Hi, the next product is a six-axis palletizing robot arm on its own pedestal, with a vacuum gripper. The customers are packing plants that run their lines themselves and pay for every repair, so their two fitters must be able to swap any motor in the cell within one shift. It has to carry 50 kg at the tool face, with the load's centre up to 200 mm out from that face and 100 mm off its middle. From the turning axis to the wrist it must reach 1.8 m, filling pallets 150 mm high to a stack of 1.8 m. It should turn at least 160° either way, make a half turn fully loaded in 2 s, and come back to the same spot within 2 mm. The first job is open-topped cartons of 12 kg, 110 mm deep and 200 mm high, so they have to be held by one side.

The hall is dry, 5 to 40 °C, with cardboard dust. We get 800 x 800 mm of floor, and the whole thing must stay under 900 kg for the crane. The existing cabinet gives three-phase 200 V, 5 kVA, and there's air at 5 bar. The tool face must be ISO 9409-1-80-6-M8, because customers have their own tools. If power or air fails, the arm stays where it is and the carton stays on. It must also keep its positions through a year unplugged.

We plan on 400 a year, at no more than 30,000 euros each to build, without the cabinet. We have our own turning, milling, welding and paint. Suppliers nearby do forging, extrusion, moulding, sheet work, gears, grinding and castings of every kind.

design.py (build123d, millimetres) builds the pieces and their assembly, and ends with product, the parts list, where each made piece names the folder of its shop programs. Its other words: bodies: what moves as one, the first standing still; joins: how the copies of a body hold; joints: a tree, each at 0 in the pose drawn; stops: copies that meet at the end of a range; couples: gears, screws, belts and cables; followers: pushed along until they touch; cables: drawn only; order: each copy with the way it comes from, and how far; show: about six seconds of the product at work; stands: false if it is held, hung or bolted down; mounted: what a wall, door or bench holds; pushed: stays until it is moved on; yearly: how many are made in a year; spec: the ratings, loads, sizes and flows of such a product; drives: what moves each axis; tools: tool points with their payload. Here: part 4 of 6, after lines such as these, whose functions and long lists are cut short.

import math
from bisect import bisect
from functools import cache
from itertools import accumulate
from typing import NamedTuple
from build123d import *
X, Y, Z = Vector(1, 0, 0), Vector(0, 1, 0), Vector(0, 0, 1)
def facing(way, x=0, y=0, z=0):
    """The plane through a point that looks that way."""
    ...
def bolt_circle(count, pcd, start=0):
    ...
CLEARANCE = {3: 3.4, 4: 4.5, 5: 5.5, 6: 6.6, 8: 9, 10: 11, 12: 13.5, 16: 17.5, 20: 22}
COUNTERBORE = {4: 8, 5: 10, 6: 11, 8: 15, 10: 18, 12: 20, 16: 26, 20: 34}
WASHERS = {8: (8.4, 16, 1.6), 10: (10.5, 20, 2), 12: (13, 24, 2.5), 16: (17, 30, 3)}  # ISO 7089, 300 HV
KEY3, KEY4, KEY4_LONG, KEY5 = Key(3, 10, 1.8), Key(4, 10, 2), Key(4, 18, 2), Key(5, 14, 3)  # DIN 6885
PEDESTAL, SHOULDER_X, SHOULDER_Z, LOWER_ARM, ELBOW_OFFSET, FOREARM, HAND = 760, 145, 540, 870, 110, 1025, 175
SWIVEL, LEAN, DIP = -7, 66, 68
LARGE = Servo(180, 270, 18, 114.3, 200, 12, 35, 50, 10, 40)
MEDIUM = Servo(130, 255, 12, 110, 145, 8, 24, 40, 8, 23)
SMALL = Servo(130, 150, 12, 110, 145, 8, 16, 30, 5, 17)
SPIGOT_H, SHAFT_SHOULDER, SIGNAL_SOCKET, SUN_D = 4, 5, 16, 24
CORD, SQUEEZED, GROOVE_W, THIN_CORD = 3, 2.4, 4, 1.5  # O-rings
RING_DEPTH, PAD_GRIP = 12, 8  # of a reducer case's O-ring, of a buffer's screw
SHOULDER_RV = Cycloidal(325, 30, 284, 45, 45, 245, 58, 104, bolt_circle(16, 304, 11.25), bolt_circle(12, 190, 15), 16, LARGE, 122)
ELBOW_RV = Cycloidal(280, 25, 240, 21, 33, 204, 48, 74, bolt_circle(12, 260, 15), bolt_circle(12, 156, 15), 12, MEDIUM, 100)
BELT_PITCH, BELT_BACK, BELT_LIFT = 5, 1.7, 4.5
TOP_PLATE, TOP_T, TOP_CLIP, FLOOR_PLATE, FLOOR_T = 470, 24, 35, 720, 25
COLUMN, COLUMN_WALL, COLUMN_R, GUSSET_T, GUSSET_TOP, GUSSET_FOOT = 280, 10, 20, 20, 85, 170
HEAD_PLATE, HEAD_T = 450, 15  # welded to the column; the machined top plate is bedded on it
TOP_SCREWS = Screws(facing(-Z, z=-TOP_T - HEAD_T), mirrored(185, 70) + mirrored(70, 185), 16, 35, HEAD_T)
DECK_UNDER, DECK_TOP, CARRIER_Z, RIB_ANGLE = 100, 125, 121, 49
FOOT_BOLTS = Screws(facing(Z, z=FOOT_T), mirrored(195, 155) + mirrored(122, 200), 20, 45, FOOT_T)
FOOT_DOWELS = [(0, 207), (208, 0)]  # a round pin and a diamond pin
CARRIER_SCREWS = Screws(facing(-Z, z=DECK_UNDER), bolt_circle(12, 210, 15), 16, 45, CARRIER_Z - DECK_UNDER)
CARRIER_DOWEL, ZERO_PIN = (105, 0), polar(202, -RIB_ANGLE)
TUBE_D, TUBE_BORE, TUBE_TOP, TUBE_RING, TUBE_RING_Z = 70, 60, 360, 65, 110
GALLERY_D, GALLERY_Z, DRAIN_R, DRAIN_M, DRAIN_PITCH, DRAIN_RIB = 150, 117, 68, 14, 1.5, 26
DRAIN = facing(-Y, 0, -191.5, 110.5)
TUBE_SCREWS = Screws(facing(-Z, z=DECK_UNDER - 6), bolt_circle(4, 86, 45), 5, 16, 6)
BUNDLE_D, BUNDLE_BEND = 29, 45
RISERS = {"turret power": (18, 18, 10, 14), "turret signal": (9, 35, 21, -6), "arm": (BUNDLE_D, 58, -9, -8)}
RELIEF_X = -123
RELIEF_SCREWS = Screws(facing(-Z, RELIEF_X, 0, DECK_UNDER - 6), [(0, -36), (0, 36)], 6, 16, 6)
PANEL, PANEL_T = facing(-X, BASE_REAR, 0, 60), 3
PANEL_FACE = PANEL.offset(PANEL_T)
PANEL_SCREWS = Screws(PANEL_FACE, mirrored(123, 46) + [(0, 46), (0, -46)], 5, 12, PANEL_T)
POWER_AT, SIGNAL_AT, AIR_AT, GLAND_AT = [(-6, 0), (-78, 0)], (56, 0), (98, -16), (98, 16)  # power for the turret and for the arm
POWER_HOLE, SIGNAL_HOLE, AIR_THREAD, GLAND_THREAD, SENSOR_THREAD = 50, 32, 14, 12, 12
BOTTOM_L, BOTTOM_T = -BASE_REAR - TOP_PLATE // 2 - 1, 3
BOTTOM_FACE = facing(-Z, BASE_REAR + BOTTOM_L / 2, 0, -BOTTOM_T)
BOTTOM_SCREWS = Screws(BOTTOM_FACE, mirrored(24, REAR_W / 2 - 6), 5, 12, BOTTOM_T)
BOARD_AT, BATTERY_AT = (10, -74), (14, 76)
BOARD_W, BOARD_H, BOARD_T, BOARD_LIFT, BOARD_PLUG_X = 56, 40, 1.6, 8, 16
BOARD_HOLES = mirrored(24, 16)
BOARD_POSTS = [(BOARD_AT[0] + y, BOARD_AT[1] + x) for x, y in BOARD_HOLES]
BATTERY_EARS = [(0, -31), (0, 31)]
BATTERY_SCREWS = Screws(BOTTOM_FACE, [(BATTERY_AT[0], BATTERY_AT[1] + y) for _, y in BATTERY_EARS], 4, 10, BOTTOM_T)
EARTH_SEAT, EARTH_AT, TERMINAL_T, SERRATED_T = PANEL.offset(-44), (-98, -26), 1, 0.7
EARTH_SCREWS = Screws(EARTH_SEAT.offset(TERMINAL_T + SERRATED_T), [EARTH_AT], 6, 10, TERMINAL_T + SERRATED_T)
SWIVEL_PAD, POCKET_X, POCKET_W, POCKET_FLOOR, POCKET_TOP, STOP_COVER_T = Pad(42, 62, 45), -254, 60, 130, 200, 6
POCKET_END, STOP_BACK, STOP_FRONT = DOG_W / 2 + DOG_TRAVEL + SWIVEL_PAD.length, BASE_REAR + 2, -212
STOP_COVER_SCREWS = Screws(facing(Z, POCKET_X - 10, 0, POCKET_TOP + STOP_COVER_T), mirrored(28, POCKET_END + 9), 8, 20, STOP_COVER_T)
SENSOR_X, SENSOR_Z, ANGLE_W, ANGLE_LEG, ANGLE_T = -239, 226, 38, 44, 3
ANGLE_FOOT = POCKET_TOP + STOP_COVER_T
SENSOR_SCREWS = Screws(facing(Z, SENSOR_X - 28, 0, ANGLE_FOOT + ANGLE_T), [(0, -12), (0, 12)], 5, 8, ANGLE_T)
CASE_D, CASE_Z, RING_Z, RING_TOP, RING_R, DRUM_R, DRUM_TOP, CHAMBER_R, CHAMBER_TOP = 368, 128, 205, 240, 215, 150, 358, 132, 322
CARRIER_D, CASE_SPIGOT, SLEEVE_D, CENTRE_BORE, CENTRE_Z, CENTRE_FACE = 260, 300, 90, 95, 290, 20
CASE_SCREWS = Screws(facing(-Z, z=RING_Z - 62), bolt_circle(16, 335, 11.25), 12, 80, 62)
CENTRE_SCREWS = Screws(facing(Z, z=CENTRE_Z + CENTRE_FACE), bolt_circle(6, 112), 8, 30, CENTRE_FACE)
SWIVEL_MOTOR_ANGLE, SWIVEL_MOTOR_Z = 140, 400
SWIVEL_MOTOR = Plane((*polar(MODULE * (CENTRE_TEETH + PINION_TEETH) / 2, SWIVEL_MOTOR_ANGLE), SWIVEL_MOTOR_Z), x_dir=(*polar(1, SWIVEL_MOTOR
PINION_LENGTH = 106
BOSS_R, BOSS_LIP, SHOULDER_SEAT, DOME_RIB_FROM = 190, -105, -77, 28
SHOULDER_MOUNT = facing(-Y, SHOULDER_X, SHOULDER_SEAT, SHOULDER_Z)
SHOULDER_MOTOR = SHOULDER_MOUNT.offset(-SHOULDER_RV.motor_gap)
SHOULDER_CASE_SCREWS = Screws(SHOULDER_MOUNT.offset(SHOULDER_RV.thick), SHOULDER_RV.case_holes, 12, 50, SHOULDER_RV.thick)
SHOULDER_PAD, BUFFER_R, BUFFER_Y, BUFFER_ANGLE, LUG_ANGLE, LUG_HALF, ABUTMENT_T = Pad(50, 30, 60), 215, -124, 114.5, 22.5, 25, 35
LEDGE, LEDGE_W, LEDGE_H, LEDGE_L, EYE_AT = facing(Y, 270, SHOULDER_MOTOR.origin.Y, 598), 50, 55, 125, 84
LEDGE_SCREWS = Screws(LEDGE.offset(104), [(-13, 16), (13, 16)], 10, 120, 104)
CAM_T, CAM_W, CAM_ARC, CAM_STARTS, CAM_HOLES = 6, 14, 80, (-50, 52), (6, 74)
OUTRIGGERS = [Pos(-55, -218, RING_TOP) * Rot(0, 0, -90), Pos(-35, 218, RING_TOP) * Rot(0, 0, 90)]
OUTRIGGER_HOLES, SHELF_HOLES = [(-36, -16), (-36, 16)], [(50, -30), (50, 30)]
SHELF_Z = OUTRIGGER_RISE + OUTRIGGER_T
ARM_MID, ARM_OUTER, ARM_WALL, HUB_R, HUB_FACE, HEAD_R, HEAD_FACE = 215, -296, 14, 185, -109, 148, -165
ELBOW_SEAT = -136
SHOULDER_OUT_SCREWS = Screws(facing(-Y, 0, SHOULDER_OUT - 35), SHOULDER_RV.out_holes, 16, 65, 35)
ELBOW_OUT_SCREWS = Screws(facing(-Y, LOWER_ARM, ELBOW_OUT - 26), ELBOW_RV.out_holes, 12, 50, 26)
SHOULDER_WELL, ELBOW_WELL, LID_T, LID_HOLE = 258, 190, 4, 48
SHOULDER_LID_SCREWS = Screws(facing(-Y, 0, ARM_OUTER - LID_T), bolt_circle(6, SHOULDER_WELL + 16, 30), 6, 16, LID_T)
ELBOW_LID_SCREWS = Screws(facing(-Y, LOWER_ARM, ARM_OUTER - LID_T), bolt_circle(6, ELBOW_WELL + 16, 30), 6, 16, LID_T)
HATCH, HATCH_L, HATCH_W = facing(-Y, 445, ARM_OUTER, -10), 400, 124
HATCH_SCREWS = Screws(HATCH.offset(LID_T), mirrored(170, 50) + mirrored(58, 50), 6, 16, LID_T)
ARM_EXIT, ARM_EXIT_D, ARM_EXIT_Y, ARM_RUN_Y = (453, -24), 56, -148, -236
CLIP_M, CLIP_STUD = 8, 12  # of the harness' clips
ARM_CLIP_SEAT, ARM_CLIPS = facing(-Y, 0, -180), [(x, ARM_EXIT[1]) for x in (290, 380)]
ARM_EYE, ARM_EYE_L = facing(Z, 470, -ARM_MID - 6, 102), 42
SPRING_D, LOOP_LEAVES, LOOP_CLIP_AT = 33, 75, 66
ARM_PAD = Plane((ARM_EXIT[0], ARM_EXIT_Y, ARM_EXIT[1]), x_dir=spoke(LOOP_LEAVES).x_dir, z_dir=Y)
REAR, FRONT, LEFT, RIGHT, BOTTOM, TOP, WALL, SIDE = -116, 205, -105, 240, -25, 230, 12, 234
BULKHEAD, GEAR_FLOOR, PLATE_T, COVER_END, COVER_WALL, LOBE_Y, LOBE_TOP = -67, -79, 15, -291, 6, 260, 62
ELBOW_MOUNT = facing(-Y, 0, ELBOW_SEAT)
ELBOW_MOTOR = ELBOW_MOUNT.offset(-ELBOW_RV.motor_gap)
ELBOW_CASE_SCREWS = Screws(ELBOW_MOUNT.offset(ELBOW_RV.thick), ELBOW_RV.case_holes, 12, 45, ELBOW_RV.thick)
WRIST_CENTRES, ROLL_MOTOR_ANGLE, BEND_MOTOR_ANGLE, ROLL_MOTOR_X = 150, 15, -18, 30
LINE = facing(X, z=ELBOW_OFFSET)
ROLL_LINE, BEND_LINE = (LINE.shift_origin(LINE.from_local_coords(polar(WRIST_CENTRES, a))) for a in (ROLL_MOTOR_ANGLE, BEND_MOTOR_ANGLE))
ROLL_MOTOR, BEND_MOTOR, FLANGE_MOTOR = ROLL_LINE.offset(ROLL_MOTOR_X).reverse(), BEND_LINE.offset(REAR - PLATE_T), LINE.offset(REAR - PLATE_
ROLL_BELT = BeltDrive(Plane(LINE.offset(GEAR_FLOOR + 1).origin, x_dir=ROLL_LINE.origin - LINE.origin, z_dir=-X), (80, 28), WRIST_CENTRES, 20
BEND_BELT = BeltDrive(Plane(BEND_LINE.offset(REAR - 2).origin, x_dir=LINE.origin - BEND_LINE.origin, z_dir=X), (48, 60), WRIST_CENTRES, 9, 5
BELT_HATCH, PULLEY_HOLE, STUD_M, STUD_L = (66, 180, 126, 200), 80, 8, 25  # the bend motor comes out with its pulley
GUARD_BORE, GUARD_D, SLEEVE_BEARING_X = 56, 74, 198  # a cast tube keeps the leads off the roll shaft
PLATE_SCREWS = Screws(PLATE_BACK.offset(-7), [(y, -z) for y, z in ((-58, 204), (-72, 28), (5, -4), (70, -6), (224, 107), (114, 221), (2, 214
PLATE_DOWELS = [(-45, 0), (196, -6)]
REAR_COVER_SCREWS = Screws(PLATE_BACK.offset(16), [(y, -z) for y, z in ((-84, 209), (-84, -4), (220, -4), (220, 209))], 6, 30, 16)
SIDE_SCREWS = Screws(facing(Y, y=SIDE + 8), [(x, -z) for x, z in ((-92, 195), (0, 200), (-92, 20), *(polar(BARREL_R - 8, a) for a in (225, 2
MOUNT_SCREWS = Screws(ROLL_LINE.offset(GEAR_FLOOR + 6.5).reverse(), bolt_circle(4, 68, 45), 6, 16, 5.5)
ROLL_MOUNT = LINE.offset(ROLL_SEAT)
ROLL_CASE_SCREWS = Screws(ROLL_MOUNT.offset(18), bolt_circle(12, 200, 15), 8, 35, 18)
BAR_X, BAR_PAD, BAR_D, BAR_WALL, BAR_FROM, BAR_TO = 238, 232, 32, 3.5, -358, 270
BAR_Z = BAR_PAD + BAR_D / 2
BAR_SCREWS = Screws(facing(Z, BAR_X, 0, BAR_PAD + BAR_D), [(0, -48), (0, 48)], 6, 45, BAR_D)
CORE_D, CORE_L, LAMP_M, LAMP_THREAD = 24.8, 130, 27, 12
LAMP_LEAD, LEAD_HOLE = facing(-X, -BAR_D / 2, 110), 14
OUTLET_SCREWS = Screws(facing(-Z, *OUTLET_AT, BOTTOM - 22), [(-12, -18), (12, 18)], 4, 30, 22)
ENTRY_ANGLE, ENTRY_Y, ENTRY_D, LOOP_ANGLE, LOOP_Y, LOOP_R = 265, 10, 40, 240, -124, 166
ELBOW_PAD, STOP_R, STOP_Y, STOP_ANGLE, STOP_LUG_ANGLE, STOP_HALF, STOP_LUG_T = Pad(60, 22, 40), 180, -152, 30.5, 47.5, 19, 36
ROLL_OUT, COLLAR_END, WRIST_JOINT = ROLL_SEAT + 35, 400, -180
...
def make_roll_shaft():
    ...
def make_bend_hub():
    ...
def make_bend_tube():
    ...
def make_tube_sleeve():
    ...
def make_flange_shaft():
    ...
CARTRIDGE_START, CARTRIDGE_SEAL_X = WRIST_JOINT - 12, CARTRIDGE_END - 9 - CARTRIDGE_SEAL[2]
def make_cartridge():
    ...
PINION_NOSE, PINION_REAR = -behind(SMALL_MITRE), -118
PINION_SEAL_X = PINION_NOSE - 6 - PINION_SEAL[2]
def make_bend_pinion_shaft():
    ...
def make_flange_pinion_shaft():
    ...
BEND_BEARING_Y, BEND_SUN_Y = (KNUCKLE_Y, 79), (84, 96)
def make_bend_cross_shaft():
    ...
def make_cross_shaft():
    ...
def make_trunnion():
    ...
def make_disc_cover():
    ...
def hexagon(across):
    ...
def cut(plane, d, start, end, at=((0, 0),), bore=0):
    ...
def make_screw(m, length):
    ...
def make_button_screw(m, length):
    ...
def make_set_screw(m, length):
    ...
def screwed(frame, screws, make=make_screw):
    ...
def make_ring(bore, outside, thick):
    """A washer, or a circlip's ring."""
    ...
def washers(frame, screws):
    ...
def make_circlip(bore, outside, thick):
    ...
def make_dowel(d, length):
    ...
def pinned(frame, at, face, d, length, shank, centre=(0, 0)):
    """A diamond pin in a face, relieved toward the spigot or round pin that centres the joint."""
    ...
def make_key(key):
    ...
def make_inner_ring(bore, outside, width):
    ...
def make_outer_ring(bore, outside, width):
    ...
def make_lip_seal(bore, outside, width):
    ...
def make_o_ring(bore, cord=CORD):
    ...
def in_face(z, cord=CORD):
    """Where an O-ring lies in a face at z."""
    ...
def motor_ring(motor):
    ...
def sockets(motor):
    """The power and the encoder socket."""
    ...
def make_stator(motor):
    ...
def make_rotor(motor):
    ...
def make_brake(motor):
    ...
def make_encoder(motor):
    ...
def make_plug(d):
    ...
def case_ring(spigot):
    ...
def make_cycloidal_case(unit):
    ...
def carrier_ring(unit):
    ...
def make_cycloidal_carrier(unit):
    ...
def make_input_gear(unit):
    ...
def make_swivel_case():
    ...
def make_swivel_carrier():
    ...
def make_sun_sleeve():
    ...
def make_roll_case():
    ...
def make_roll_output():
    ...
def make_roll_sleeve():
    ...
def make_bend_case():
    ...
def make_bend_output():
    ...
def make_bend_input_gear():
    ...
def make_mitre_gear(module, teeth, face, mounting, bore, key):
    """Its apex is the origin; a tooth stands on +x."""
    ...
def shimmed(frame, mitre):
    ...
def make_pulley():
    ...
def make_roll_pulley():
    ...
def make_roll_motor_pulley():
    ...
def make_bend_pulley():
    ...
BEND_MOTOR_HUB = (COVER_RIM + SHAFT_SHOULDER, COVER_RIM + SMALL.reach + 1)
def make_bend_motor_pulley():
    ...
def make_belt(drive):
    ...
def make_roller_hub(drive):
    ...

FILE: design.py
def make_roller_stud(drive):
    with BuildPart() as stud:
        start, end, pivot = BELT_LIFT - 1.6, BELT_LIFT + drive.width + 1.6, [(drive.throw, 0)]
        rod(Plane.XY, STUD_M, -STUD_L, 0, pivot)
        rod(Plane.XY, 14, 0, start, pivot)
        rod(Plane.XY, 13, start, end)
        rod(Plane.XY, 16, end, end + 1.5)
        slab(facing(Z, drive.throw), hexagon(4), -STUD_L, 5 - STUD_L, mode=Mode.SUBTRACT)
    return stud.part


def make_roller(drive, flange=0):
    with BuildPart() as roller:
        start, end = BELT_LIFT - 0.5, BELT_LIFT + drive.width + 0.5
        rod(Plane.XY, drive.roller_d, start, end, bore=13.06)
        for z in (start - flange, end) if flange else ():
            rod(Plane.XY, drive.roller_d + 4, z, z + flange, bore=13.06)
    return roller.part


@cache
def make_buffer(pad):
    with BuildPart() as buffer:
        slab(Plane.XY, box(-pad.wide / 2, pad.wide / 2, -pad.high / 2, pad.high / 2), 0, pad.length, 3)
        cut(Plane.XY, CLEARANCE[6], 0, PAD_GRIP)
        cut(Plane.XY, COUNTERBORE[6], PAD_GRIP, pad.length)
    return buffer.part


def buffers(frame, pad, seats):
    return [on(frame, screws.seat, -PAD_GRIP) * make_buffer(pad) for screws in seats]


@cache
def make_grease_nipple():
    with BuildPart() as nipple:  # DIN 71412
        slab(Plane.XY, hexagon(11), 0, 4)
        spun([(0, -6), (GREASE_M / 2, -6), (GREASE_M / 2, 0.5), (3, 4), (2.4, 7), (3.3, 9), (2, 12), (0, 12)])
    return nipple.part


@cache
def make_grease_plug(m=GREASE_M, length=8):
    with BuildPart() as plug:  # DIN 906
        spun([(0, -length), (m / 2 - 0.5, -length), (m / 2, 0.5 - length), (m / 2, 0), (0, 0)])
        slab(Plane.XY, hexagon(m / 2), -length / 2, 0, mode=Mode.SUBTRACT)
    return plug.part


@cache
def make_eyebolt():
    with BuildPart() as eyebolt:  # DIN 580 M20
        spun([(0, -30), (10, -30), (10, 0), (20, 0), (20, 6), (13, 14), (0, 14)])
        with Locations(Pos(0, 0, 36.5) * Rot(0, 90, 0)):
            Torus(28, 8)
    return eyebolt.part


@cache
def make_panel_socket(d):
    with BuildPart() as socket:
        rod(Plane.XY, d, -22, 24)
        rod(Plane.XY, d + 12, 0, 4)
        cut(Plane.XY, d - 5, 10, 24)
        rod(Plane.XY, 3, 10, 20, bolt_circle(8, d / 2))
    return socket.part


@cache
def make_lock_nut(d):
    with BuildPart() as nut:
        slab(Plane.XY, hexagon(d + 6), 0, 5)
        cut(Plane.XY, d, 0, 5)
    return nut.part


def make_stud_nut():
    with BuildPart() as nut:  # ISO 4032
        slab(Plane.XY, hexagon(13), 0, 6.8)
        cut(Plane.XY, STUD_M, 0, 6.8)
    return nut.part


@cache
def make_union(thread, bore):
    """A push-in bulkhead union or a cable gland."""
    with BuildPart() as union:
        slab(Plane.XY, hexagon(thread + 3), 0, 6)
        rod(Plane.XY, thread, -12, 18)
        cut(Plane.XY, bore, -12, 18)
    return union.part


PACK_W, PACK_L, PACK_H, HOLDER_WALL = 15, 51, 30, 2


def pack_room(mode):
    slab(Plane.XY, box(-PACK_W / 2, PACK_W / 2, -PACK_L / 2, PACK_L / 2), HOLDER_WALL, HOLDER_WALL + PACK_H, 3, mode=mode)


def make_battery():
    with BuildPart() as battery:
        pack_room(Mode.ADD)
    return battery.part


def make_battery_clip():
    with BuildPart() as clip:
        w, l = PACK_W / 2 + HOLDER_WALL, PACK_L / 2 + HOLDER_WALL
        slab(Plane.XY, box(-w, w, -l, l), 0, 20, 5)
        slab(Plane.XY, box(-6, 6, -36, 36), 0, 9, 4)
        pack_room(Mode.SUBTRACT)
        cut(Plane.XY, 4, 0, 9, BATTERY_EARS)
    return clip.part


TERMINAL_L, BARREL_Z = 24, 3.5


def make_ring_terminal():
    with BuildPart() as terminal:
        rod(Plane.XY, 12, 0, TERMINAL_T)
        slab(Plane.XY, box(0, TERMINAL_L - 8, -3, 3), 0, TERMINAL_T)
        rod(facing(X, z=BARREL_Z), 2 * BARREL_Z - 0.4, TERMINAL_L - 12, TERMINAL_L)
        cut(Plane.XY, 6.4, 0, TERMINAL_T)
    return terminal.part


def make_cord_grip():
    with BuildPart() as grip:
        under = RELIEF_SCREWS.seat.origin.Z
        slab(Plane.XY, box(-7, 7, -29, 29), 5, under, 2)
        slab(Plane.XY, box(-7, 7, -43, 43), under, DECK_UNDER, 2)
        cut(Plane.XY, CLEARANCE[6], under, DECK_UNDER, RELIEF_SCREWS.points)
        for d, z, _, y in RISERS.values():
            cut(facing(X, 0, y, z), d, -7, 7)
    return grip.part


def make_sensor():
    with BuildPart() as sensor:
        rod(Plane.XY, SENSOR_THREAD, -30, 14)
    return sensor.part


BOX_W, BOX_D, BOX_H, BOX_EAR, BOX_X = 80, 120, 100, 4, -18


def make_junction_box():
    with BuildPart() as junction:
        near, far = BOX_X - BOX_D / 2, BOX_X + BOX_D / 2
        slab(Plane.XY, box(near, far, -BOX_W / 2, BOX_W / 2), 0, BOX_H - 12, 6)
        slab(Plane.XY, box(near - 1, far + 1, -BOX_W / 2 - 1, BOX_W / 2 + 1), BOX_H - 12, BOX_H, 7)
        cut(Plane.XY, CLEARANCE[6], 0, BOX_EAR, [(0, y) for _, y in SHELF_HOLES])
        cut(Plane.XY, 12, BOX_EAR, BOX_H, [(0, y) for _, y in SHELF_HOLES])
    return junction.part


CLAMP_H = 34


def make_harness_clamp():
    with BuildPart() as clamp:
        slab(Plane.XY, box(-15, 15, -38, 38), 0, CLAMP_H, 4)
        cut(Plane.XY, CLEARANCE[6], 0, CLAMP_H, [(0, y) for _, y in SHELF_HOLES])
        cut(facing(X, z=CLAMP_H / 2), BUNDLE_D, -15, 15)
    return clamp.part


@cache
def make_harness_clip(height, bore=BUNDLE_D):
    """What it holds runs along y at that height."""
    with BuildPart() as clip:
        rod(Plane.XY, CLIP_M, -CLIP_STUD, 0)
        slab(Plane.XY, hexagon(13), 0, height - bore / 2 - 0.5)
        rod(facing(Y, z=height), bore + 5, -8, 8)
        cut(facing(Y, z=height), bore, -8, 8)
    return clip.part


@cache
def make_edge_bush(hole, bore, length):
    """A rubber bush that is pushed into a hole."""
    with BuildPart() as bush:
        r = hole / 2 + 0.3
        spun([(bore / 2, -length), (r, -length), (r, 0), (r + 3, 0), (r + 3, 3), (bore / 2 + 2, 3), (bore / 2, 1)])
    return bush.part


def make_grommet():
    with BuildPart() as grommet:
        r = LID_HOLE / 2
        spun([(r - 3, -2), (r + 2, -2), (r + 2, 0), (r, 0), (r, LID_T), (r + 4, LID_T), (r + 4, LID_T + 3), (r - 3, LID_T + 3)])
    return grommet.part


OUTLET_IN, OUTLET_OUT = 23, 30


def make_tool_outlet():
    with BuildPart() as outlet:
        high = OUTLET_SCREWS.grip
        slab(Plane.XY, box(-18, 18, -25, 25), 0, high, 3)
        slab(Plane.XY, box(-11, 11, 25, 56), 1, high - 1, 3)
        for port, length in ((facing(X, z=high / 2), OUTLET_OUT), (facing(Z, z=high / 2), OUTLET_IN)):
            rod(port, 14, 0, length)
            cut(port, 6, -3.5, length)
        cut(Plane.XY, CLEARANCE[4], 0, high, OUTLET_SCREWS.points)
    return outlet.part


def make_lamp():
    with BuildPart() as lamp:
        with BuildSketch(Plane.XZ):
            with BuildLine():
                Polyline((0, 28), (0, -LAMP_THREAD), (LAMP_M / 2, -LAMP_THREAD), (LAMP_M / 2, 0), (BAR_D / 2, 0), (BAR_D / 2, 12))
                RadiusArc((BAR_D / 2, 12), (0, 28), -BAR_D / 2)
            make_face()
        revolve(axis=Axis.Z)
    return lamp.part


def make_lead_bush():
    with BuildPart() as bush:
        spun([(2.5, -4), (LEAD_HOLE / 2 + 0.2, -4), (LEAD_HOLE / 2 + 0.2, 0), (LEAD_HOLE / 2 + 2, 0), (LEAD_HOLE / 2 + 2, 2), (2.5, 4)])
    return bush.part


def make_bar_plug():
    with BuildPart() as plug:
        inner = BAR_D / 2 - BAR_WALL + 0.3
        spun([(0, -12), (inner, -12), (inner, 0), (BAR_D / 2, 0), (BAR_D / 2 - 1, 3), (BAR_D / 2 - 6, 5), (0, 5)])
    return plug.part


@cache
def make_cup():
    with BuildPart() as cup:
        r = CUP_D / 2
        spun([(2.5, -20), (CUP_HOLE / 2, -20), (CUP_HOLE / 2, 0), (11, 0), (11, 12), (14, 14), (r - 2, 22), (15, 29), (r - 2, 36), (17, 41), (r, CUP_L - 1), (r, CUP_L), (r - 3, CUP_L), (13, 42), (10, 20), (2.5, 16)])
    return cup.part


FITTING_L = 34


@cache
def make_cup_fitting():
    with BuildPart() as fitting:
        slab(Plane.XY, hexagon(20), 0, 16)
        rod(Plane.XY, 15, 16, FITTING_L)
        cut(Plane.XY, CUP_HOLE, 0, 14)
        cut(Plane.XY, 4, 14, FITTING_L)
    return fitting.part


EJECTOR_PORT = EJECTOR_BOX[0] / 2 + 8


def make_ejector():
    with BuildPart() as ejector:
        length, wide, high = EJECTOR_BOX
        slab(Plane.XY, box(-length / 2, length / 2, -wide / 2, wide / 2), 0, high, 3)
        rod(facing(X, z=high / 2), 14, -EJECTOR_PORT, EJECTOR_PORT)
        cut(facing(X, z=high / 2), 6, -EJECTOR_PORT, EJECTOR_PORT)
        cut(Plane.XY, CLEARANCE[4], 0, high, EJECTOR_SCREWS.points)
    return ejector.part


def make_manifold():
    with BuildPart() as manifold:
        half = MANIFOLD_L / 2
        slab(Plane.XY, box(-half, half, -MANIFOLD_H / 2, MANIFOLD_H / 2), 0, 26, 3)
        ports = [(y + side * 8, 0) for y, _ in CUP_SPOTS[:3] for side in (1, -1)]
        rod(Plane.XY, 12, 26, FITTING_L, ports)
        cut(Plane.XY, 4, 18, FITTING_L, ports)
        cut(facing(X, z=18), 6, -half, half - 6)
        cut(Plane.XY, 5, 0, 11, MANIFOLD_SCREWS.points)
    return manifold.part


def make_standoff():
    return make_ring(3, 4.2, BOARD_LIFT)


# ---------------------------------------------------------------- the pose

BASE = Pos(0, 0, PEDESTAL) * Rot(0, 0, -90)
TURRET = BASE * Rot(0, 0, SWIVEL)
LOWER = TURRET * Pos(SHOULDER_X, 0, SHOULDER_Z) * Rot(0, LEAN - 90, 0)
ELBOW = LOWER * Pos(LOWER_ARM, 0, 0) * Rot(0, DIP - LEAN + 90, 0)
FORE = ELBOW * Pos(0, 0, ELBOW_OFFSET)
WRIST = FORE * Pos(FOREARM, 0, 0)
YOKE = WRIST * Rot(0, 90 - DIP, 0)
TOOL = Pos((YOKE * Pos(HAND, 0, 0)).position) * Rot(180, 0, 0)
FLIP = Rot(180, 0, 0)


def on(frame, plane, z=0, turn=0):
    """A place on a plane of a link, z along its normal and turned about it."""
    return frame * plane.location * Pos(0, 0, z) * Rot(0, 0, turn)


def up(z):
    return Pos(0, 0, z)


BACK_PANEL = on(BASE, PANEL_FACE)
UNDERSIDE = on(BASE, BOTTOM_FACE)
BOARD, BATTERY = UNDERSIDE * Pos(*BOARD_AT, -BOARD_LIFT) * FLIP * Rot(0, 0, -90), UNDERSIDE * Pos(*BATTERY_AT, -BOTTOM_T) * FLIP
SWIVEL_PADS = [on(BASE, facing(-side * Y, POCKET_X, side * POCKET_END, POCKET_FLOOR + SWIVEL_PAD.high / 2)) for side in (1, -1)]
SLEEVE = TURRET * Rot(0, 0, SWIVEL_MOTOR_ANGLE)
SHELVES = [TURRET * place * Pos(SHELF_HOLES[0][0], 0, SHELF_Z) for place in OUTRIGGERS]
SHOULDER_CASE, SHOULDER_CARRIER = on(TURRET, SHOULDER_MOUNT), on(LOWER, ARM_SIDE, -SHOULDER_SEAT)
ELBOW_CASE, ELBOW_CARRIER = on(ELBOW, ELBOW_MOUNT), on(LOWER, ARM_HEAD, -ELBOW_SEAT)
ARM_LOOP_CLIP = on(LOWER, ARM_PAD) * Pos(LOOP_CLIP_AT, 0) * Rot(0, 0, 90)
AXLE, WRIST_AXLE = on(ELBOW, LINE), on(WRIST, ALONG)
ROLL_PINION, BEND_PINION = on(ELBOW, ROLL_LINE), on(ELBOW, BEND_LINE)
ROLL_COUPLING, REAR_COUPLING = ROLL_PINION * up(ROLL_MOTOR_X - SHAFT_SHOULDER) * FLIP, AXLE * up(COVER_RIM + SHAFT_SHOULDER)
FRONT_COUPLING = WRIST_AXLE * up(-121 - COUPLING_L)
BEND_CROSS = on(WRIST, ACROSS, turn=180 / BIG_MITRE[1])
BEND_FACE = on(WRIST, facing(Y), -KNUCKLE_Y)
CROSS, IDLER = on(WRIST, facing(Y), turn=180 / SMALL_MITRE[1]), on(YOKE, facing(Y, IDLER_X), turn=180 / SMALL_MITRE[1])
FLANGE_INPUT = on(YOKE, ALONG, IDLER_X)
ROLLER, ROLL_ROLLER, BEND_ROLLER = (on(frame, belt.plane) * Pos(*belt.roller) for frame, belt in ((YOKE, WRIST_BELT), (ELBOW, ROLL_BELT), (ELBOW, BEND_BELT)))
MOTOR_PLATE = on(ELBOW, facing(-X, REAR))
STUD_END = on(ELBOW, BEND_BELT.plane) * Pos(*BEND_BELT.pivot, COVER_RIM - BEND_BELT.plane.origin.X) * FLIP
TUBE_MOUTHS = [on(BASE, TUBE_SCREWS.seat), BASE * up(TUBE_TOP)]
EARTH = on(BASE, EARTH_SEAT) * Pos(*EARTH_AT)
LAMP_BAR = ELBOW * Pos(BAR_X, 0, BAR_Z)
CUP_PLATE = on(TOOL, facing(X, GRIPPER_OUT + GRIPPER_T))

# Each motor: its size, its place, its rotor's place, and how its power and encoder plugs are turned
MOTORS = {"Swivel": (LARGE, on(TURRET, SWIVEL_MOTOR), on(TURRET, SWIVEL_MOTOR), 180, 180),
          "Shoulder": (LARGE, on(TURRET, SHOULDER_MOTOR, turn=180), on(TURRET, SHOULDER_MOTOR), 90, 0),
          "Elbow": (MEDIUM, on(ELBOW, ELBOW_MOTOR, turn=180), on(ELBOW, ELBOW_MOTOR), -90, 180),
          "Roll": (SMALL, on(ELBOW, ROLL_MOTOR), ROLL_PINION * up(ROLL_MOTOR_X) * FLIP, 180, 180),
          "Bend": (SMALL, on(ELBOW, BEND_MOTOR), BEND_PINION * up(COVER_RIM), 180, 180),
          "Flange": (SMALL, on(ELBOW, FLANGE_MOTOR), on(ELBOW, FLANGE_MOTOR), -45, 0)}


def motor_part(name, make):
    motor, place, rotor = MOTORS[name][:3]
    return (rotor if make is make_rotor else place) * make(motor)


def plug_place(name, which):
    """Which: 0 the power plug, 1 the encoder plug."""
    motor, place = MOTORS[name][:2]
    return on(place, sockets(motor)[which], turn=MOTORS[name][3 + which])


def plug_size(name, which):
    return (MOTORS[name][0].socket, SIGNAL_SOCKET)[which]


def plugged(name, which):
    return plug_place(name, which) * make_plug(plug_size(name, which))


def motor_seal(name):
    motor, place = MOTORS[name][:2]
    return place * in_face(0) * make_o_ring(motor_ring(motor))


def keyed(frame, shaft, key):
    return [frame * place * make_key(key) for place in keys_of(shaft, key)]


if __name__ == "__main__":
    assembly = Compound(children=[
        BASE * up(-PEDESTAL) * make_floor_plate(),  # Floor plate-1
        BASE * up(FLOOR_T - PEDESTAL) * make_column(),  # Column-1
        *[BASE * Rot(0, 0, 90 * k) * Pos(COLUMN / 2, GUSSET_T / 2, FLOOR_T - PEDESTAL) * Rot(90, 0, 0) * gusset for gusset in [make_gusset()] for k in range(4)],  # Gusset
        BASE * up(-TOP_T - HEAD_T) * make_head_plate(),  # Head plate-1
        BASE * up(-TOP_T) * make_top_plate(),  # Top plate-1
        *screwed(BASE, TOP_SCREWS),  # Top plate screw
        BASE * make_base(),  # Base-1
        *screwed(BASE, FOOT_BOLTS),  # Foot bolt
        BASE * Pos(*FOOT_DOWELS[0], -15) * make_dowel(12, 30),  # Foot dowel-1
        pinned(BASE, FOOT_DOWELS[1], 0, 12, 30, 15, FOOT_DOWELS[0]),  # Foot diamond pin-1
        on(BASE, DRAIN) * make_grease_plug(DRAIN_M, 10),  # Swivel drain plug-1
        BASE * make_swivel_carrier(),  # Swivel carrier-1
        BASE * up(CARRIER_Z) * FLIP * in_face(0) * make_o_ring(160),  # Swivel carrier O-ring-1
        *screwed(BASE, CARRIER_SCREWS),  # Swivel carrier screw
        pinned(BASE, CARRIER_DOWEL, CARRIER_Z, 10, 24, 11),  # Swivel carrier dowel-1
        BASE * make_cable_tube(),  # Cable tube-1
        *screwed(BASE, TUBE_SCREWS),  # Cable tube screw
        BASE * up(TUBE_RING_Z) * make_o_ring(TUBE_RING),  # Cable tube O-ring-1
        *[mouth * make_edge_bush(TUBE_BORE, 54, 12) for mouth in TUBE_MOUTHS],  # Cable tube grommet
        BASE * Pos(RELIEF_X, 0, 0) * make_cord_grip(),  # Cord grip-1
        *screwed(BASE, RELIEF_SCREWS),  # Cord grip screw
        EARTH * make_ring_terminal(),  # Earth terminal-1
        EARTH * up(TERMINAL_T) * make_ring(6.4, 11, SERRATED_T),  # Earth washer-1
        *screwed(BASE, EARTH_SCREWS),  # Earth screw
        *[place * make_buffer(SWIVEL_PAD) for place in SWIVEL_PADS],  # Swivel buffer
        on(BASE, STOP_COVER_SCREWS.seat, -STOP_COVER_T) * make_stop_cover(),  # Stop cover-1
        *screwed(BASE, STOP_COVER_SCREWS),  # Stop cover screw
        on(BASE, PANEL) * make_connector_plate(),  # Connector plate-1
        *screwed(BASE, PANEL_SCREWS),  # Connector plate screw
        BACK_PANEL * Pos(*POWER_AT[0]) * make_panel_socket(POWER_HOLE),  # Power socket-1
        BACK_PANEL * Pos(*POWER_AT[1]) * make_panel_socket(POWER_HOLE),  # Arm power socket-1
        *[BACK_PANEL * Pos(*spot, -PANEL_T - 5) * make_lock_nut(POWER_HOLE) for spot in POWER_AT],  # Power socket nut
        BACK_PANEL * Pos(*SIGNAL_AT) * make_panel_socket(SIGNAL_HOLE),  # Signal socket-1
        BACK_PANEL * Pos(*SIGNAL_AT, -PANEL_T - 5) * make_lock_nut(SIGNAL_HOLE),  # Signal socket nut-1
        BACK_PANEL * Pos(*AIR_AT) * make_union(AIR_THREAD, 6),  # Air inlet-1
        BACK_PANEL * Pos(*GLAND_AT) * make_union(GLAND_THREAD, 5),  # Sensor gland-1
        BACK_PANEL * Pos(*AIR_AT, -PANEL_T - 5) * make_lock_nut(AIR_THREAD),  # Air inlet nut-1
        BACK_PANEL * Pos(*GLAND_AT, -PANEL_T - 5) * make_lock_nut(GLAND_THREAD),  # Sensor gland nut-1
        UNDERSIDE * up(-BOTTOM_T) * make_bottom_cover(),  # Bottom cover-1
        *screwed(BASE, BOTTOM_SCREWS),  # Bottom cover screw
        *[UNDERSIDE * Pos(*spot) * FLIP * make_standoff() for spot in BOARD_POSTS],  # Standoff
        BOARD * make_battery_board(),  # Battery board-1
        *[BOARD * Pos(*spot, BOARD_T) * make_screw(3, 6) for spot in BOARD_HOLES],  # Board screw
        BATTERY * make_battery(),  # Battery-1
        BATTERY * make_battery_clip(),  # Battery clip-1
        *screwed(BASE, BATTERY_SCREWS),  # Battery clip screw
        BASE * Pos(SENSOR_X, 0, ANGLE_FOOT) * make_sensor_angle(),  # Sensor angle-1
        *screwed(BASE, SENSOR_SCREWS),  # Sensor angle screw
        on(BASE, facing(X, SENSOR_X, 0, SENSOR_Z)) * make_sensor(),  # Zone sensor-1
        *[on(BASE, facing(X, x, 0, SENSOR_Z)) * make_lock_nut(SENSOR_THREAD) for x in (SENSOR_X - ANGLE_T - 5, SENSOR_X)],  # Sensor nut
        BASE * Pos(POCKET_X, 0, POCKET_FLOOR) * make_stop_dog(),  # Stop dog-1
        TURRET * make_turret(),  # Turret-1
        TURRET * make_swivel_case(),  # Swivel case-1

        TURRET * up(RING_Z + 3 + GROOVE_W / 2) * make_o_ring(CASE_SPIGOT - 5),  # Swivel case O-ring-1
        *screwed(TURRET, CASE_SCREWS),  # Swivel case screw
        TURRET * up(CHAMBER_TOP) * make_outer_ring(*BEARINGS[6818][:3]),  # Sleeve bearing outer ring-1
        TURRET * up(CHAMBER_TOP + 27) * FLIP * make_lip_seal(70, 92, 12),  # Cable tube seal-1
        motor_part("Swivel", make_stator),  # Swivel stator-1
        motor_part("Swivel", make_brake),  # Swivel brake-1
        motor_part("Swivel", make_encoder),  # Swivel encoder-1
        plugged("Swivel", 0),  # Swivel power plug-1
        plugged("Swivel", 1),  # Swivel encoder plug-1
        *screwed(TURRET, SWIVEL_MOTOR_SCREWS),  # Swivel motor screw
        motor_seal("Swivel"),  # Swivel motor O-ring-1
        motor_part("Shoulder", make_stator),  # Shoulder stator-1
        motor_part("Shoulder", make_brake),  # Shoulder brake-1
        motor_part("Shoulder", make_encoder),  # Shoulder encoder-1
        plugged("Shoulder", 0),  # Shoulder power plug-1
        plugged("Shoulder", 1),  # Shoulder encoder plug-1
        *screwed(TURRET, SHOULDER_MOTOR_SCREWS),  # Shoulder motor screw
        motor_seal("Shoulder"),  # Shoulder motor O-ring-1
        SHOULDER_CASE * make_cycloidal_case(SHOULDER_RV),  # Shoulder case-1
        SHOULDER_CASE * up(-RING_DEPTH) * make_o_ring(case_ring(SHOULDER_RV.spigot)),  # Shoulder case O-ring-1
        *screwed(TURRET, SHOULDER_CASE_SCREWS),  # Shoulder case screw
        *buffers(TURRET, SHOULDER_PAD, SHOULDER_PAD_SCREWS),  # Shoulder buffer
        *[copy for screws in SHOULDER_PAD_SCREWS for copy in screwed(TURRET, screws)],  # Shoulder buffer screw
        on(TURRET, LEDGE) * make_lifting_block(),  # Lifting block-1
        *screwed(TURRET, LEDGE_SCREWS),  # Lifting block screw
        on(on(TURRET, LEDGE), EYE_SEAT) * make_eyebolt(),  # Eyebolt-1
        *[TURRET * up(SENSOR_Z) * Rot(0, 0, start) * cam for cam in [make_zone_cam()] for start in CAM_STARTS],  # Zone cam
        *[on(TURRET, seat) * make_button_screw(4, 12) for seat in CAM_SEATS],  # Zone cam screw with thread lock
        *[TURRET * place * outrigger for outrigger in [make_outrigger()] for place in OUTRIGGERS],  # Outrigger
        *screwed(TURRET, OUTRIGGER_SCREWS),  # Outrigger screw
        SHELVES[0] * make_harness_clamp(),  # Harness clamp-1
        *[SHELVES[0] * Pos(0, y, CLAMP_H) * make_screw(6, 40) for _, y in SHELF_HOLES],  # Harness clamp screw
        SHELVES[1] * make_junction_box(),  # Junction box-1
        *[SHELVES[1] * Pos(0, y, BOX_EAR) * make_screw(6, 10) for _, y in SHELF_HOLES],  # Junction box screw
        *[on(TURRET, port) * make_grease_nipple() for port in TURRET_INLETS],  # Turret grease nipple
        *[on(TURRET, port) * make_grease_plug() for port in TURRET_OUTLETS],  # Turret grease plug
        SLEEVE * make_sun_sleeve(),  # Sun sleeve-1
        SLEEVE * up(CENTRE_Z) * make_centre_gear(),  # Centre gear-1
        *screwed(SLEEVE, CENTRE_SCREWS),  # Centre gear screw with thread lock
        TURRET * up(CHAMBER_TOP) * make_inner_ring(*BEARINGS[6818][:3]),  # Sleeve bearing inner ring-1
        motor_part("Swivel", make_rotor),  # Swivel rotor-1
        on(TURRET, SWIVEL_MOTOR, SHAFT_SHOULDER) * make_swivel_pinion(),  # Swivel pinion-1
        on(TURRET, SWIVEL_MOTOR, SHAFT_SHOULDER + PINION_LENGTH - 16) * make_ring(9, 42, 5),  # Pinion washer-1
        on(TURRET, SWIVEL_MOTOR, SHAFT_SHOULDER + PINION_LENGTH - 11) * make_screw(8, 70),  # Pinion screw with thread lock-1
        motor_part("Shoulder", make_rotor),  # Shoulder rotor-1
        SHOULDER_CASE * make_input_gear(SHOULDER_RV),  # Shoulder input gear-1
        SHOULDER_CASE * up(-SHOULDER_RV.back) * make_screw(8, 45),  # Shoulder input screw with thread lock-1
        LOWER * make_lower_arm(),  # Lower arm-1
        SHOULDER_CARRIER * make_cycloidal_carrier(SHOULDER_RV),  # Shoulder carrier-1
        SHOULDER_CARRIER * in_face(SHOULDER_RV.out) * make_o_ring(carrier_ring(SHOULDER_RV)),  # Shoulder carrier O-ring-1
        *screwed(LOWER, SHOULDER_OUT_SCREWS.on_washers),  # Shoulder carrier screw
        *washers(LOWER, SHOULDER_OUT_SCREWS),  # Shoulder carrier washer
        pinned(SHOULDER_CARRIER, carrier_dowel(SHOULDER_RV), SHOULDER_RV.out, 10, 24, 12),  # Shoulder carrier dowel-1
        on(LOWER, ARM_SIDE, -ARM_OUTER) * make_shoulder_lid(),  # Shoulder lid-1
        *screwed(LOWER, SHOULDER_LID_SCREWS, make_button_screw),  # Shoulder lid screw
        ELBOW_CARRIER * make_cycloidal_carrier(ELBOW_RV),  # Elbow carrier-1
        ELBOW_CARRIER * in_face(ELBOW_RV.out) * make_o_ring(carrier_ring(ELBOW_RV)),  # Elbow carrier O-ring-1
        *screwed(LOWER, ELBOW_OUT_SCREWS.on_washers),  # Elbow carrier screw
        *washers(LOWER, ELBOW_OUT_SCREWS),  # Elbow carrier washer
        pinned(ELBOW_CARRIER, carrier_dowel(ELBOW_RV), ELBOW_RV.out, 10, 24, 12),  # Elbow carrier dowel-1
        on(LOWER, ARM_HEAD, -ARM_OUTER) * make_elbow_lid(),  # Elbow lid-1
        *screwed(LOWER, ELBOW_LID_SCREWS, make_button_screw),  # Elbow lid screw
        on(LOWER, ARM_SIDE, -ARM_OUTER) * make_grommet(),  # Grommet-1
        on(LOWER, ARM_PAD) * make_edge_bush(ARM_EXIT_D, 48, 18),  # Arm grommet-1
        ARM_LOOP_CLIP * make_harness_clip(LOOP_Y - ARM_EXIT_Y, SPRING_D),  # Arm loop clip-1
        *[on(LOWER, ARM_CLIP_SEAT) * Pos(*spot) * Rot(0, 0, 90) * make_harness_clip(ARM_CLIP_SEAT.origin.Y - ARM_RUN_Y) for spot in ARM_CLIPS],  # Arm clip
        on(LOWER, HATCH) * make_arm_cover(),  # Arm cover-1
        *screwed(LOWER, HATCH_SCREWS, make_button_screw),  # Arm cover screw
        on(LOWER, ARM_EYE, turn=90) * make_eyebolt(),  # Arm eyebolt-1
        ELBOW * make_elbow_housing(),  # Elbow housing-1
        ELBOW_CASE * make_cycloidal_case(ELBOW_RV),  # Elbow case-1
        ELBOW_CASE * up(-RING_DEPTH) * make_o_ring(case_ring(ELBOW_RV.spigot)),  # Elbow case O-ring-1
        *screwed(ELBOW, ELBOW_CASE_SCREWS),  # Elbow case screw
        motor_part("Elbow", make_stator),  # Elbow stator-1
        motor_part("Elbow", make_brake),  # Elbow brake-1
        motor_part("Elbow", make_encoder),  # Elbow encoder-1
        plugged("Elbow", 0),  # Elbow power plug-1
        plugged("Elbow", 1),  # Elbow encoder plug-1
        *screwed(ELBOW, ELBOW_MOTOR_SCREWS),  # Elbow motor screw
        motor_seal("Elbow"),  # Elbow motor O-ring-1
        motor_part("Roll", make_stator),  # Roll stator-1
        motor_part("Roll", make_brake),  # Roll brake-1
        motor_part("Roll", make_encoder),  # Roll encoder-1
        plugged("Roll", 0),  # Roll power plug-1
        plugged("Roll", 1),  # Roll encoder plug-1
        *screwed(ELBOW, ROLL_MOTOR_SCREWS),  # Roll motor screw
        motor_part("Bend", make_stator),  # Bend stator-1
        motor_part("Bend", make_brake),  # Bend brake-1
        motor_part("Bend", make_encoder),  # Bend encoder-1
        plugged("Bend", 0),  # Bend power plug-1
        plugged("Bend", 1),  # Bend encoder plug-1
        *screwed(ELBOW, BEND_MOTOR_SCREWS),  # Bend motor screw
        motor_part("Flange", make_stator),  # Flange stator-1
        motor_part("Flange", make_brake),  # Flange brake-1
        motor_part("Flange", make_encoder),  # Flange encoder-1
        plugged("Flange", 0),  # Flange power plug-1
        plugged("Flange", 1),  # Flange encoder plug-1
        *screwed(ELBOW, FLANGE_MOTOR_SCREWS),  # Flange motor screw
        *buffers(ELBOW, ELBOW_PAD, ELBOW_PAD_SCREWS),  # Elbow buffer
        *[copy for screws in ELBOW_PAD_SCREWS for copy in screwed(ELBOW, screws)],  # Elbow buffer screw
        on(ELBOW, ROLL_LINE, ROLL_MOTOR_X) * make_roll_motor_mount(),  # Roll motor mount-1
        *screwed(ELBOW, MOUNT_SCREWS),  # Mount screw
        ROLL_PINION * up(GEAR_FLOOR) * make_outer_ring(*BEARINGS[6003][:3]),  # Roll pinion bearing outer ring-1
        AXLE * up(GEAR_FLOOR) * make_outer_ring(*BEARINGS[6910][:3]),  # Roll shaft bearing outer ring-1
        AXLE * up(SLEEVE_BEARING_X - 9) * make_lip_seal(60, 72, 8),  # Roll sleeve seal-1
        AXLE * up(SLEEVE_BEARING_X) * make_outer_ring(*BEARINGS[6812][:3]),  # Roll sleeve bearing outer ring-1
        on(ELBOW, ROLL_BELT.plane) * make_belt(ROLL_BELT),  # Roll belt-1
        ROLL_ROLLER * make_roller_hub(ROLL_BELT),  # Roll roller hub-1
        *screwed(ELBOW, ROLL_BELT.screws),  # Roll roller screw with thread lock
        on(ELBOW, BEND_BELT.plane) * make_belt(BEND_BELT),  # Bend belt-1
        BEND_ROLLER * make_roller_stud(BEND_BELT),  # Bend roller stud-1
        STUD_END * make_ring(*WASHERS[STUD_M]),  # Bend roller washer-1
        STUD_END * up(WASHERS[STUD_M][2]) * make_stud_nut(),  # Bend roller nut with thread lock-1
        MOTOR_PLATE * make_motor_plate(),  # Motor plate-1
        *screwed(ELBOW, PLATE_SCREWS),  # Motor plate screw
        *[on(ELBOW, ALONG, REAR - 10) * Pos(*spot) * make_dowel(6, 20) for spot in PLATE_DOWELS],  # Motor plate dowel
        AXLE * up(REAR - 7) * make_outer_ring(*BEARINGS[6808][:3]),  # Bend hub bearing outer ring-1
        ELBOW * make_rear_cover(),  # Rear cover-1
        *screwed(ELBOW, REAR_COVER_SCREWS),  # Rear cover screw
        ELBOW * make_side_cover(),  # Side cover-1
        *screwed(ELBOW, SIDE_SCREWS, make_button_screw),  # Side cover screw
        on(ELBOW, ROLL_MOUNT) * make_roll_case(),  # Roll case-1
        on(ELBOW, ROLL_MOUNT, -RING_DEPTH) * make_o_ring(case_ring(180)),  # Roll case O-ring-1
        *screwed(ELBOW, ROLL_CASE_SCREWS),  # Roll case screw
        on(ELBOW, OUTLET_SCREWS.seat, -OUTLET_SCREWS.grip) * make_tool_outlet(),  # Tool outlet-1
        *screwed(ELBOW, OUTLET_SCREWS),  # Tool outlet screw
        LAMP_BAR * make_lamp_bar(),  # Lamp bar-1
        on(LAMP_BAR, facing(Y)) * make_bar_core(),  # Bar core-1
        *screwed(ELBOW, BAR_SCREWS, make_button_screw),  # Lamp bar screw with thread lock
        on(LAMP_BAR, facing(Y), BAR_TO) * make_lamp(),  # Lamp-1
        on(LAMP_BAR, facing(-Y), -BAR_FROM) * make_bar_plug(),  # Bar plug-1
        on(LAMP_BAR, LAMP_LEAD) * make_lead_bush(),  # Lamp lead grommet-1
        on(ELBOW, ENTRY) * make_edge_bush(ENTRY_D, 31, 16),  # Elbow grommet-1
        on(ELBOW, LOOP_CLIP_SEAT) * make_harness_clip(LOOP_R - ELBOW_RV.flange / 2 - 5, SPRING_D),  # Loop clip-1
        on(ELBOW, ELBOW_INLET) * make_grease_nipple(),  # Elbow grease nipple-1
        on(ELBOW, ELBOW_OUTLET) * make_grease_plug(),  # Elbow grease plug-1
        on(ELBOW, ROLL_INLET) * make_grease_nipple(),  # Roll grease nipple-1
        on(ELBOW, ROLL_OUTLET) * make_grease_plug(),  # Roll grease plug-1
        ROLL_ROLLER * make_roller(ROLL_BELT),  # Roll roller-1
        BEND_ROLLER * make_roller(BEND_BELT, 1),  # Bend roller-1
        motor_part("Elbow", make_rotor),  # Elbow rotor-1
        ELBOW_CASE * make_input_gear(ELBOW_RV),  # Elbow input gear-1
        ELBOW_CASE * up(-ELBOW_RV.back) * make_screw(8, 45),  # Elbow input screw with thread lock-1
        motor_part("Roll", make_rotor),  # Roll rotor-1
        ROLL_COUPLING * make_coupling(),  # Roll coupling-1
        on(ROLL_COUPLING, SET_SCREWS[0]) * make_set_screw(4, 6),  # Roll set screw with thread lock-1
        ROLL_PINION * make_roll_pinion_shaft(),  # Roll pinion shaft-1
        *keyed(ROLL_PINION, "roll pinion shaft", KEY5),  # Roll pinion key
        ROLL_PINION * make_roll_motor_pulley(),  # Roll motor pulley-1
        ROLL_PINION * up(PINION_CLIP_X - 1) * make_circlip(15.2, 20, 1),  # Roll pinion circlip-1
        ROLL_PINION * up(GEAR_FLOOR) * make_inner_ring(*BEARINGS[6003][:3]),  # Roll pinion bearing inner ring-1
        AXLE * make_roll_shaft(),  # Roll shaft-1
        AXLE * make_roll_pulley(),  # Roll pulley-1
        *keyed(AXLE, "roll shaft", KEY4),  # Roll pulley key
        *keyed(AXLE, "roll shaft", KEY4_LONG),  # Roll sleeve key
        AXLE * up(GEAR_FLOOR) * make_inner_ring(*BEARINGS[6910][:3]),  # Roll shaft bearing inner ring-1
        on(ELBOW, ROLL_MOUNT) * make_roll_sleeve(),  # Roll sun sleeve-1
        AXLE * up(SLEEVE_BEARING_X) * make_inner_ring(*BEARINGS[6812][:3]),  # Roll sleeve bearing inner ring-1
        motor_part("Bend", make_rotor),  # Bend rotor-1
        BEND_PINION * make_bend_motor_pulley(),  # Bend motor pulley-1
        BEND_PINION * up(BEND_MOTOR_HUB[1]) * make_ring(5.5, 22, 3),  # Bend pulley washer-1
        BEND_PINION * up(BEND_MOTOR_HUB[1] + 3) * make_screw(5, 16),  # Bend pulley screw with thread lock-1
        AXLE * make_bend_hub(),  # Bend hub-1
        AXLE * make_bend_pulley(),  # Bend pulley-1
        *keyed(AXLE, "bend hub", KEY4),  # Bend pulley key
        AXLE * up(REAR - 7) * make_inner_ring(*BEARINGS[6808][:3]),  # Bend hub bearing inner ring-1
        *[AXLE * up(start) * tube for tube in [make_bend_tube()] for start in TUBE_STARTS],  # Bend tube
        *[copy for start in TUBE_STARTS for copy in keyed(AXLE * up(start), "bend tube", KEY4_LONG)],  # Bend tube key
        AXLE * up(TUBE_MID) * make_tube_sleeve(),  # Tube sleeve-1
        AXLE * up(TUBE_MID - NEEDLE[2] / 2) * make_ring(NEEDLE[0] + 0.06, *NEEDLE[1:]),  # Needle bearing-1
        WRIST_AXLE * make_bend_pinion_shaft(),  # Bend pinion shaft-1
        *keyed(WRIST_AXLE, "bend pinion shaft", KEY4),  # Bend pinion key
        WRIST_AXLE * FLIP * make_mitre_gear(*BIG_MITRE),  # Bend mitre pinion-1
        shimmed(WRIST_AXLE * FLIP, BIG_MITRE),  # Bend pinion shim-1
        WRIST_AXLE * up(CARTRIDGE_START - 1.75) * make_circlip(37.5, 45, 1.75),  # Bend pinion circlip-1
        WRIST_AXLE * up(CARTRIDGE_START) * make_inner_ring(*BEARINGS[6808][:3]),  # Cartridge rear bearing inner ring-1
        WRIST_AXLE * up(CARTRIDGE_END - 7) * make_inner_ring(*BEARINGS[6808][:3]),  # Cartridge front bearing inner ring-1
        WRIST_AXLE * up(PINION_REAR) * make_outer_ring(*BEARINGS[6001][:3]),  # Pinion rear bearing outer ring-1
        WRIST_AXLE * up(PINION_NOSE - 5) * make_outer_ring(*BEARINGS[6801][:3]),  # Pinion front bearing outer ring-1
        WRIST_AXLE * up(PINION_SEAL_X) * make_lip_seal(*PINION_SEAL),  # Pinion seal-1
        motor_part("Flange", make_rotor),  # Flange rotor-1
        REAR_COUPLING * make_coupling(),  # Rear coupling-1
        on(REAR_COUPLING, SET_SCREWS[0]) * make_set_screw(4, 6),  # Rear set screw with thread lock-1
        AXLE * make_flange_shaft(),  # Flange shaft-1
        *keyed(AXLE, "flange shaft", KEY5),  # Flange shaft key
        FRONT_COUPLING * make_coupling(),  # Front coupling-1
        *[on(FRONT_COUPLING, seat) * make_set_screw(4, 6) for seat in SET_SCREWS],  # Front set screw with thread lock
        WRIST_AXLE * make_flange_pinion_shaft(),  # Flange pinion shaft-1
        *keyed(WRIST_AXLE, "flange pinion shaft", KEY5),  # Front coupling key
        *keyed(WRIST_AXLE, "flange pinion shaft", KEY3),  # Flange pinion key
        WRIST_AXLE * FLIP * make_mitre_gear(*SMALL_MITRE),  # Flange mitre pinion-1
        shimmed(WRIST_AXLE * FLIP, SMALL_MITRE),  # Flange pinion shim-1
        WRIST_AXLE * up(PINION_REAR) * make_inner_ring(*BEARINGS[6001][:3]),  # Pinion rear bearing inner ring-1
        WRIST_AXLE * up(PINION_NOSE - 5) * make_inner_ring(*BEARINGS[6801][:3]),  # Pinion front bearing inner ring-1
        on(ELBOW, ROLL_MOUNT) * make_roll_output(),  # Roll output-1
        FORE * make_forearm(),  # Forearm-1
        *screwed(FORE, FOREARM_SCREWS.on_washers),  # Forearm screw
        *washers(FORE, FOREARM_SCREWS),  # Forearm washer
        pinned(on(FORE, ALONG, 0), FOREARM_DOWEL, ROLL_OUT, 8, 20, 10),  # Forearm dowel-1
        on(FORE, FOREARM_CLIP, turn=90) * make_harness_clip(LINE_CLIP_H, TOOL_LINE_D),  # Forearm clip-1
        on(FORE, FOREARM_DRAIN) * make_grease_plug(),  # Forearm drain plug-1
        *screwed(FORE, PAD_SCREWS, make_button_screw),  # Pad screw
        WRIST * make_wrist_housing(),  # Wrist housing-1
        *screwed(WRIST, WRIST_SCREWS.on_washers),  # Wrist screw
        *washers(WRIST, WRIST_SCREWS),  # Wrist washer
        pinned(WRIST_AXLE, WRIST_DOWEL, WRIST_JOINT, 8, 20, 11),  # Wrist dowel-1
        *[on(WRIST, port) * make_grease_plug() for port in KNUCKLE_PORTS],  # Wrist grease plug
        WRIST_AXLE * make_cartridge(),  # Cartridge-1
        *screwed(WRIST, CARTRIDGE_SCREWS),  # Cartridge screw
        WRIST_AXLE * up(CARTRIDGE_RING_X) * make_o_ring(case_ring(CARTRIDGE_D)),  # Cartridge O-ring-1
        WRIST_AXLE * up(CARTRIDGE_SEAL_X) * make_lip_seal(*CARTRIDGE_SEAL),  # Cartridge seal-1
        WRIST_AXLE * up(CARTRIDGE_START) * make_outer_ring(*BEARINGS[6808][:3]),  # Cartridge rear bearing outer ring-1
        WRIST_AXLE * up(CARTRIDGE_END - 7) * make_outer_ring(*BEARINGS[6808][:3]),  # Cartridge front bearing outer ring-1
        on(WRIST, BEND_MOUNT) * make_bend_output(),  # Bend output-1
        *screwed(WRIST, BEND_OUT_SCREWS),  # Bend output screw
        BEND_FACE * in_face(0) * make_o_ring(BEND_FACE_RING),  # Bend output O-ring-1
        *[BEND_FACE * Pos(x, -y) * in_face(0, THIN_CORD) * make_o_ring(SCREW_RING, THIN_CORD) for x, y in BEND_OUT_SCREWS.points],  # Bend screw O-ring
        BEND_CROSS * up(BEND_BEARING_Y[0]) * make_outer_ring(*BEARINGS[6904][:3]),  # Bend near bearing outer ring-1
        BEND_CROSS * up(BEND_BEARING_Y[1]) * make_outer_ring(*BEARINGS[6801][:3]),  # Bend far bearing outer ring-1
        on(WRIST, facing(Y)) * make_trunnion(),  # Trunnion-1
        *screwed(WRIST, TRUNNION_SCREWS),  # Trunnion screw
        CROSS * up(TRUNNION_RING_Y) * make_o_ring(TRUNNION_RING, THIN_CORD),  # Trunnion O-ring-1
        CROSS * up(BELT_FLOOR - 10) * make_inner_ring(*BEARINGS[6814][:3]),  # Support bearing inner ring-1
        CROSS * up(CROSS_BEARING_Y) * make_outer_ring(*BEARINGS[3203][:3]),  # Cross shaft bearing outer ring-1
        CROSS * up(CROSS_BEARING_Y + CROSS_BEARING_W) * make_circlip(35, 42.5, 1.75),  # Cross shaft bore circlip-1
        CROSS * up(BELT_FLOOR) * FLIP * make_lip_seal(*CROSS_SEAL),  # Cross shaft seal-1
        BEND_CROSS * make_bend_input_gear(),  # Bend input gear-1
        BEND_CROSS * up(BEND_BEARING_Y[0]) * make_inner_ring(*BEARINGS[6904][:3]),  # Bend near bearing inner ring-1
        BEND_CROSS * up(BEND_BEARING_Y[1]) * make_inner_ring(*BEARINGS[6801][:3]),  # Bend far bearing inner ring-1
        BEND_CROSS * make_bend_cross_shaft(),  # Bend cross shaft-1
        keyed(BEND_CROSS, "bend cross shaft", KEY4)[0],  # Bend mitre key-1
        keyed(BEND_CROSS, "bend cross shaft", KEY4)[1],  # Bend input key-1
        BEND_CROSS * make_mitre_gear(*BIG_MITRE),  # Bend mitre gear-1
        shimmed(BEND_CROSS, BIG_MITRE),  # Bend gear shim-1
        BEND_CROSS * up(BEND_SUN_Y[1]) * make_circlip(11.5, 15.5, 1),  # Bend shaft circlip-1
        CROSS * make_cross_shaft(),  # Cross shaft-1
        *keyed(CROSS, "cross shaft", KEY3),  # Cross mitre key
        *keyed(CROSS, "cross shaft", KEY5),  # Cross pulley key
        CROSS * make_mitre_gear(*SMALL_MITRE),  # Cross mitre gear-1
        shimmed(CROSS, SMALL_MITRE),  # Cross gear shim-1
        CROSS * up(CROSS_BEARING_Y) * make_inner_ring(*BEARINGS[3203][:3]),  # Cross shaft bearing inner ring-1
        CROSS * make_pulley(),  # Cross pulley-1
        CROSS * up(PULLEY_END) * make_circlip(13.4, 18, 1),  # Cross pulley circlip-1
        IDLER * make_cross_shaft(),  # Idler shaft-1
        *keyed(IDLER, "cross shaft", KEY3),  # Idler mitre key
        *keyed(IDLER, "cross shaft", KEY5),  # Idler pulley key
        IDLER * make_mitre_gear(*SMALL_MITRE),  # Idler mitre gear-1
        shimmed(IDLER, SMALL_MITRE),  # Idler gear shim-1
        IDLER * up(CROSS_BEARING_Y) * make_inner_ring(*BEARINGS[3203][:3]),  # Idler shaft bearing inner ring-1
        IDLER * make_pulley(),  # Idler pulley-1
        IDLER * up(PULLEY_END) * make_circlip(13.4, 18, 1),  # Idler pulley circlip-1
        YOKE * make_yoke(),  # Yoke-1
        on(YOKE, BEND_MOUNT) * make_bend_case(),  # Bend case-1
        on(YOKE, BEND_MOUNT, -BEND_RING_DEPTH) * make_o_ring(case_ring(146)),  # Bend case O-ring-1
        *screwed(YOKE, BEND_CASE_SCREWS),  # Bend case screw
        on(YOKE, ACROSS, -DISC_Y) * make_disc_cover(),  # Disc cover-1
        *screwed(YOKE, DISC_SCREWS, make_button_screw),  # Disc cover screw
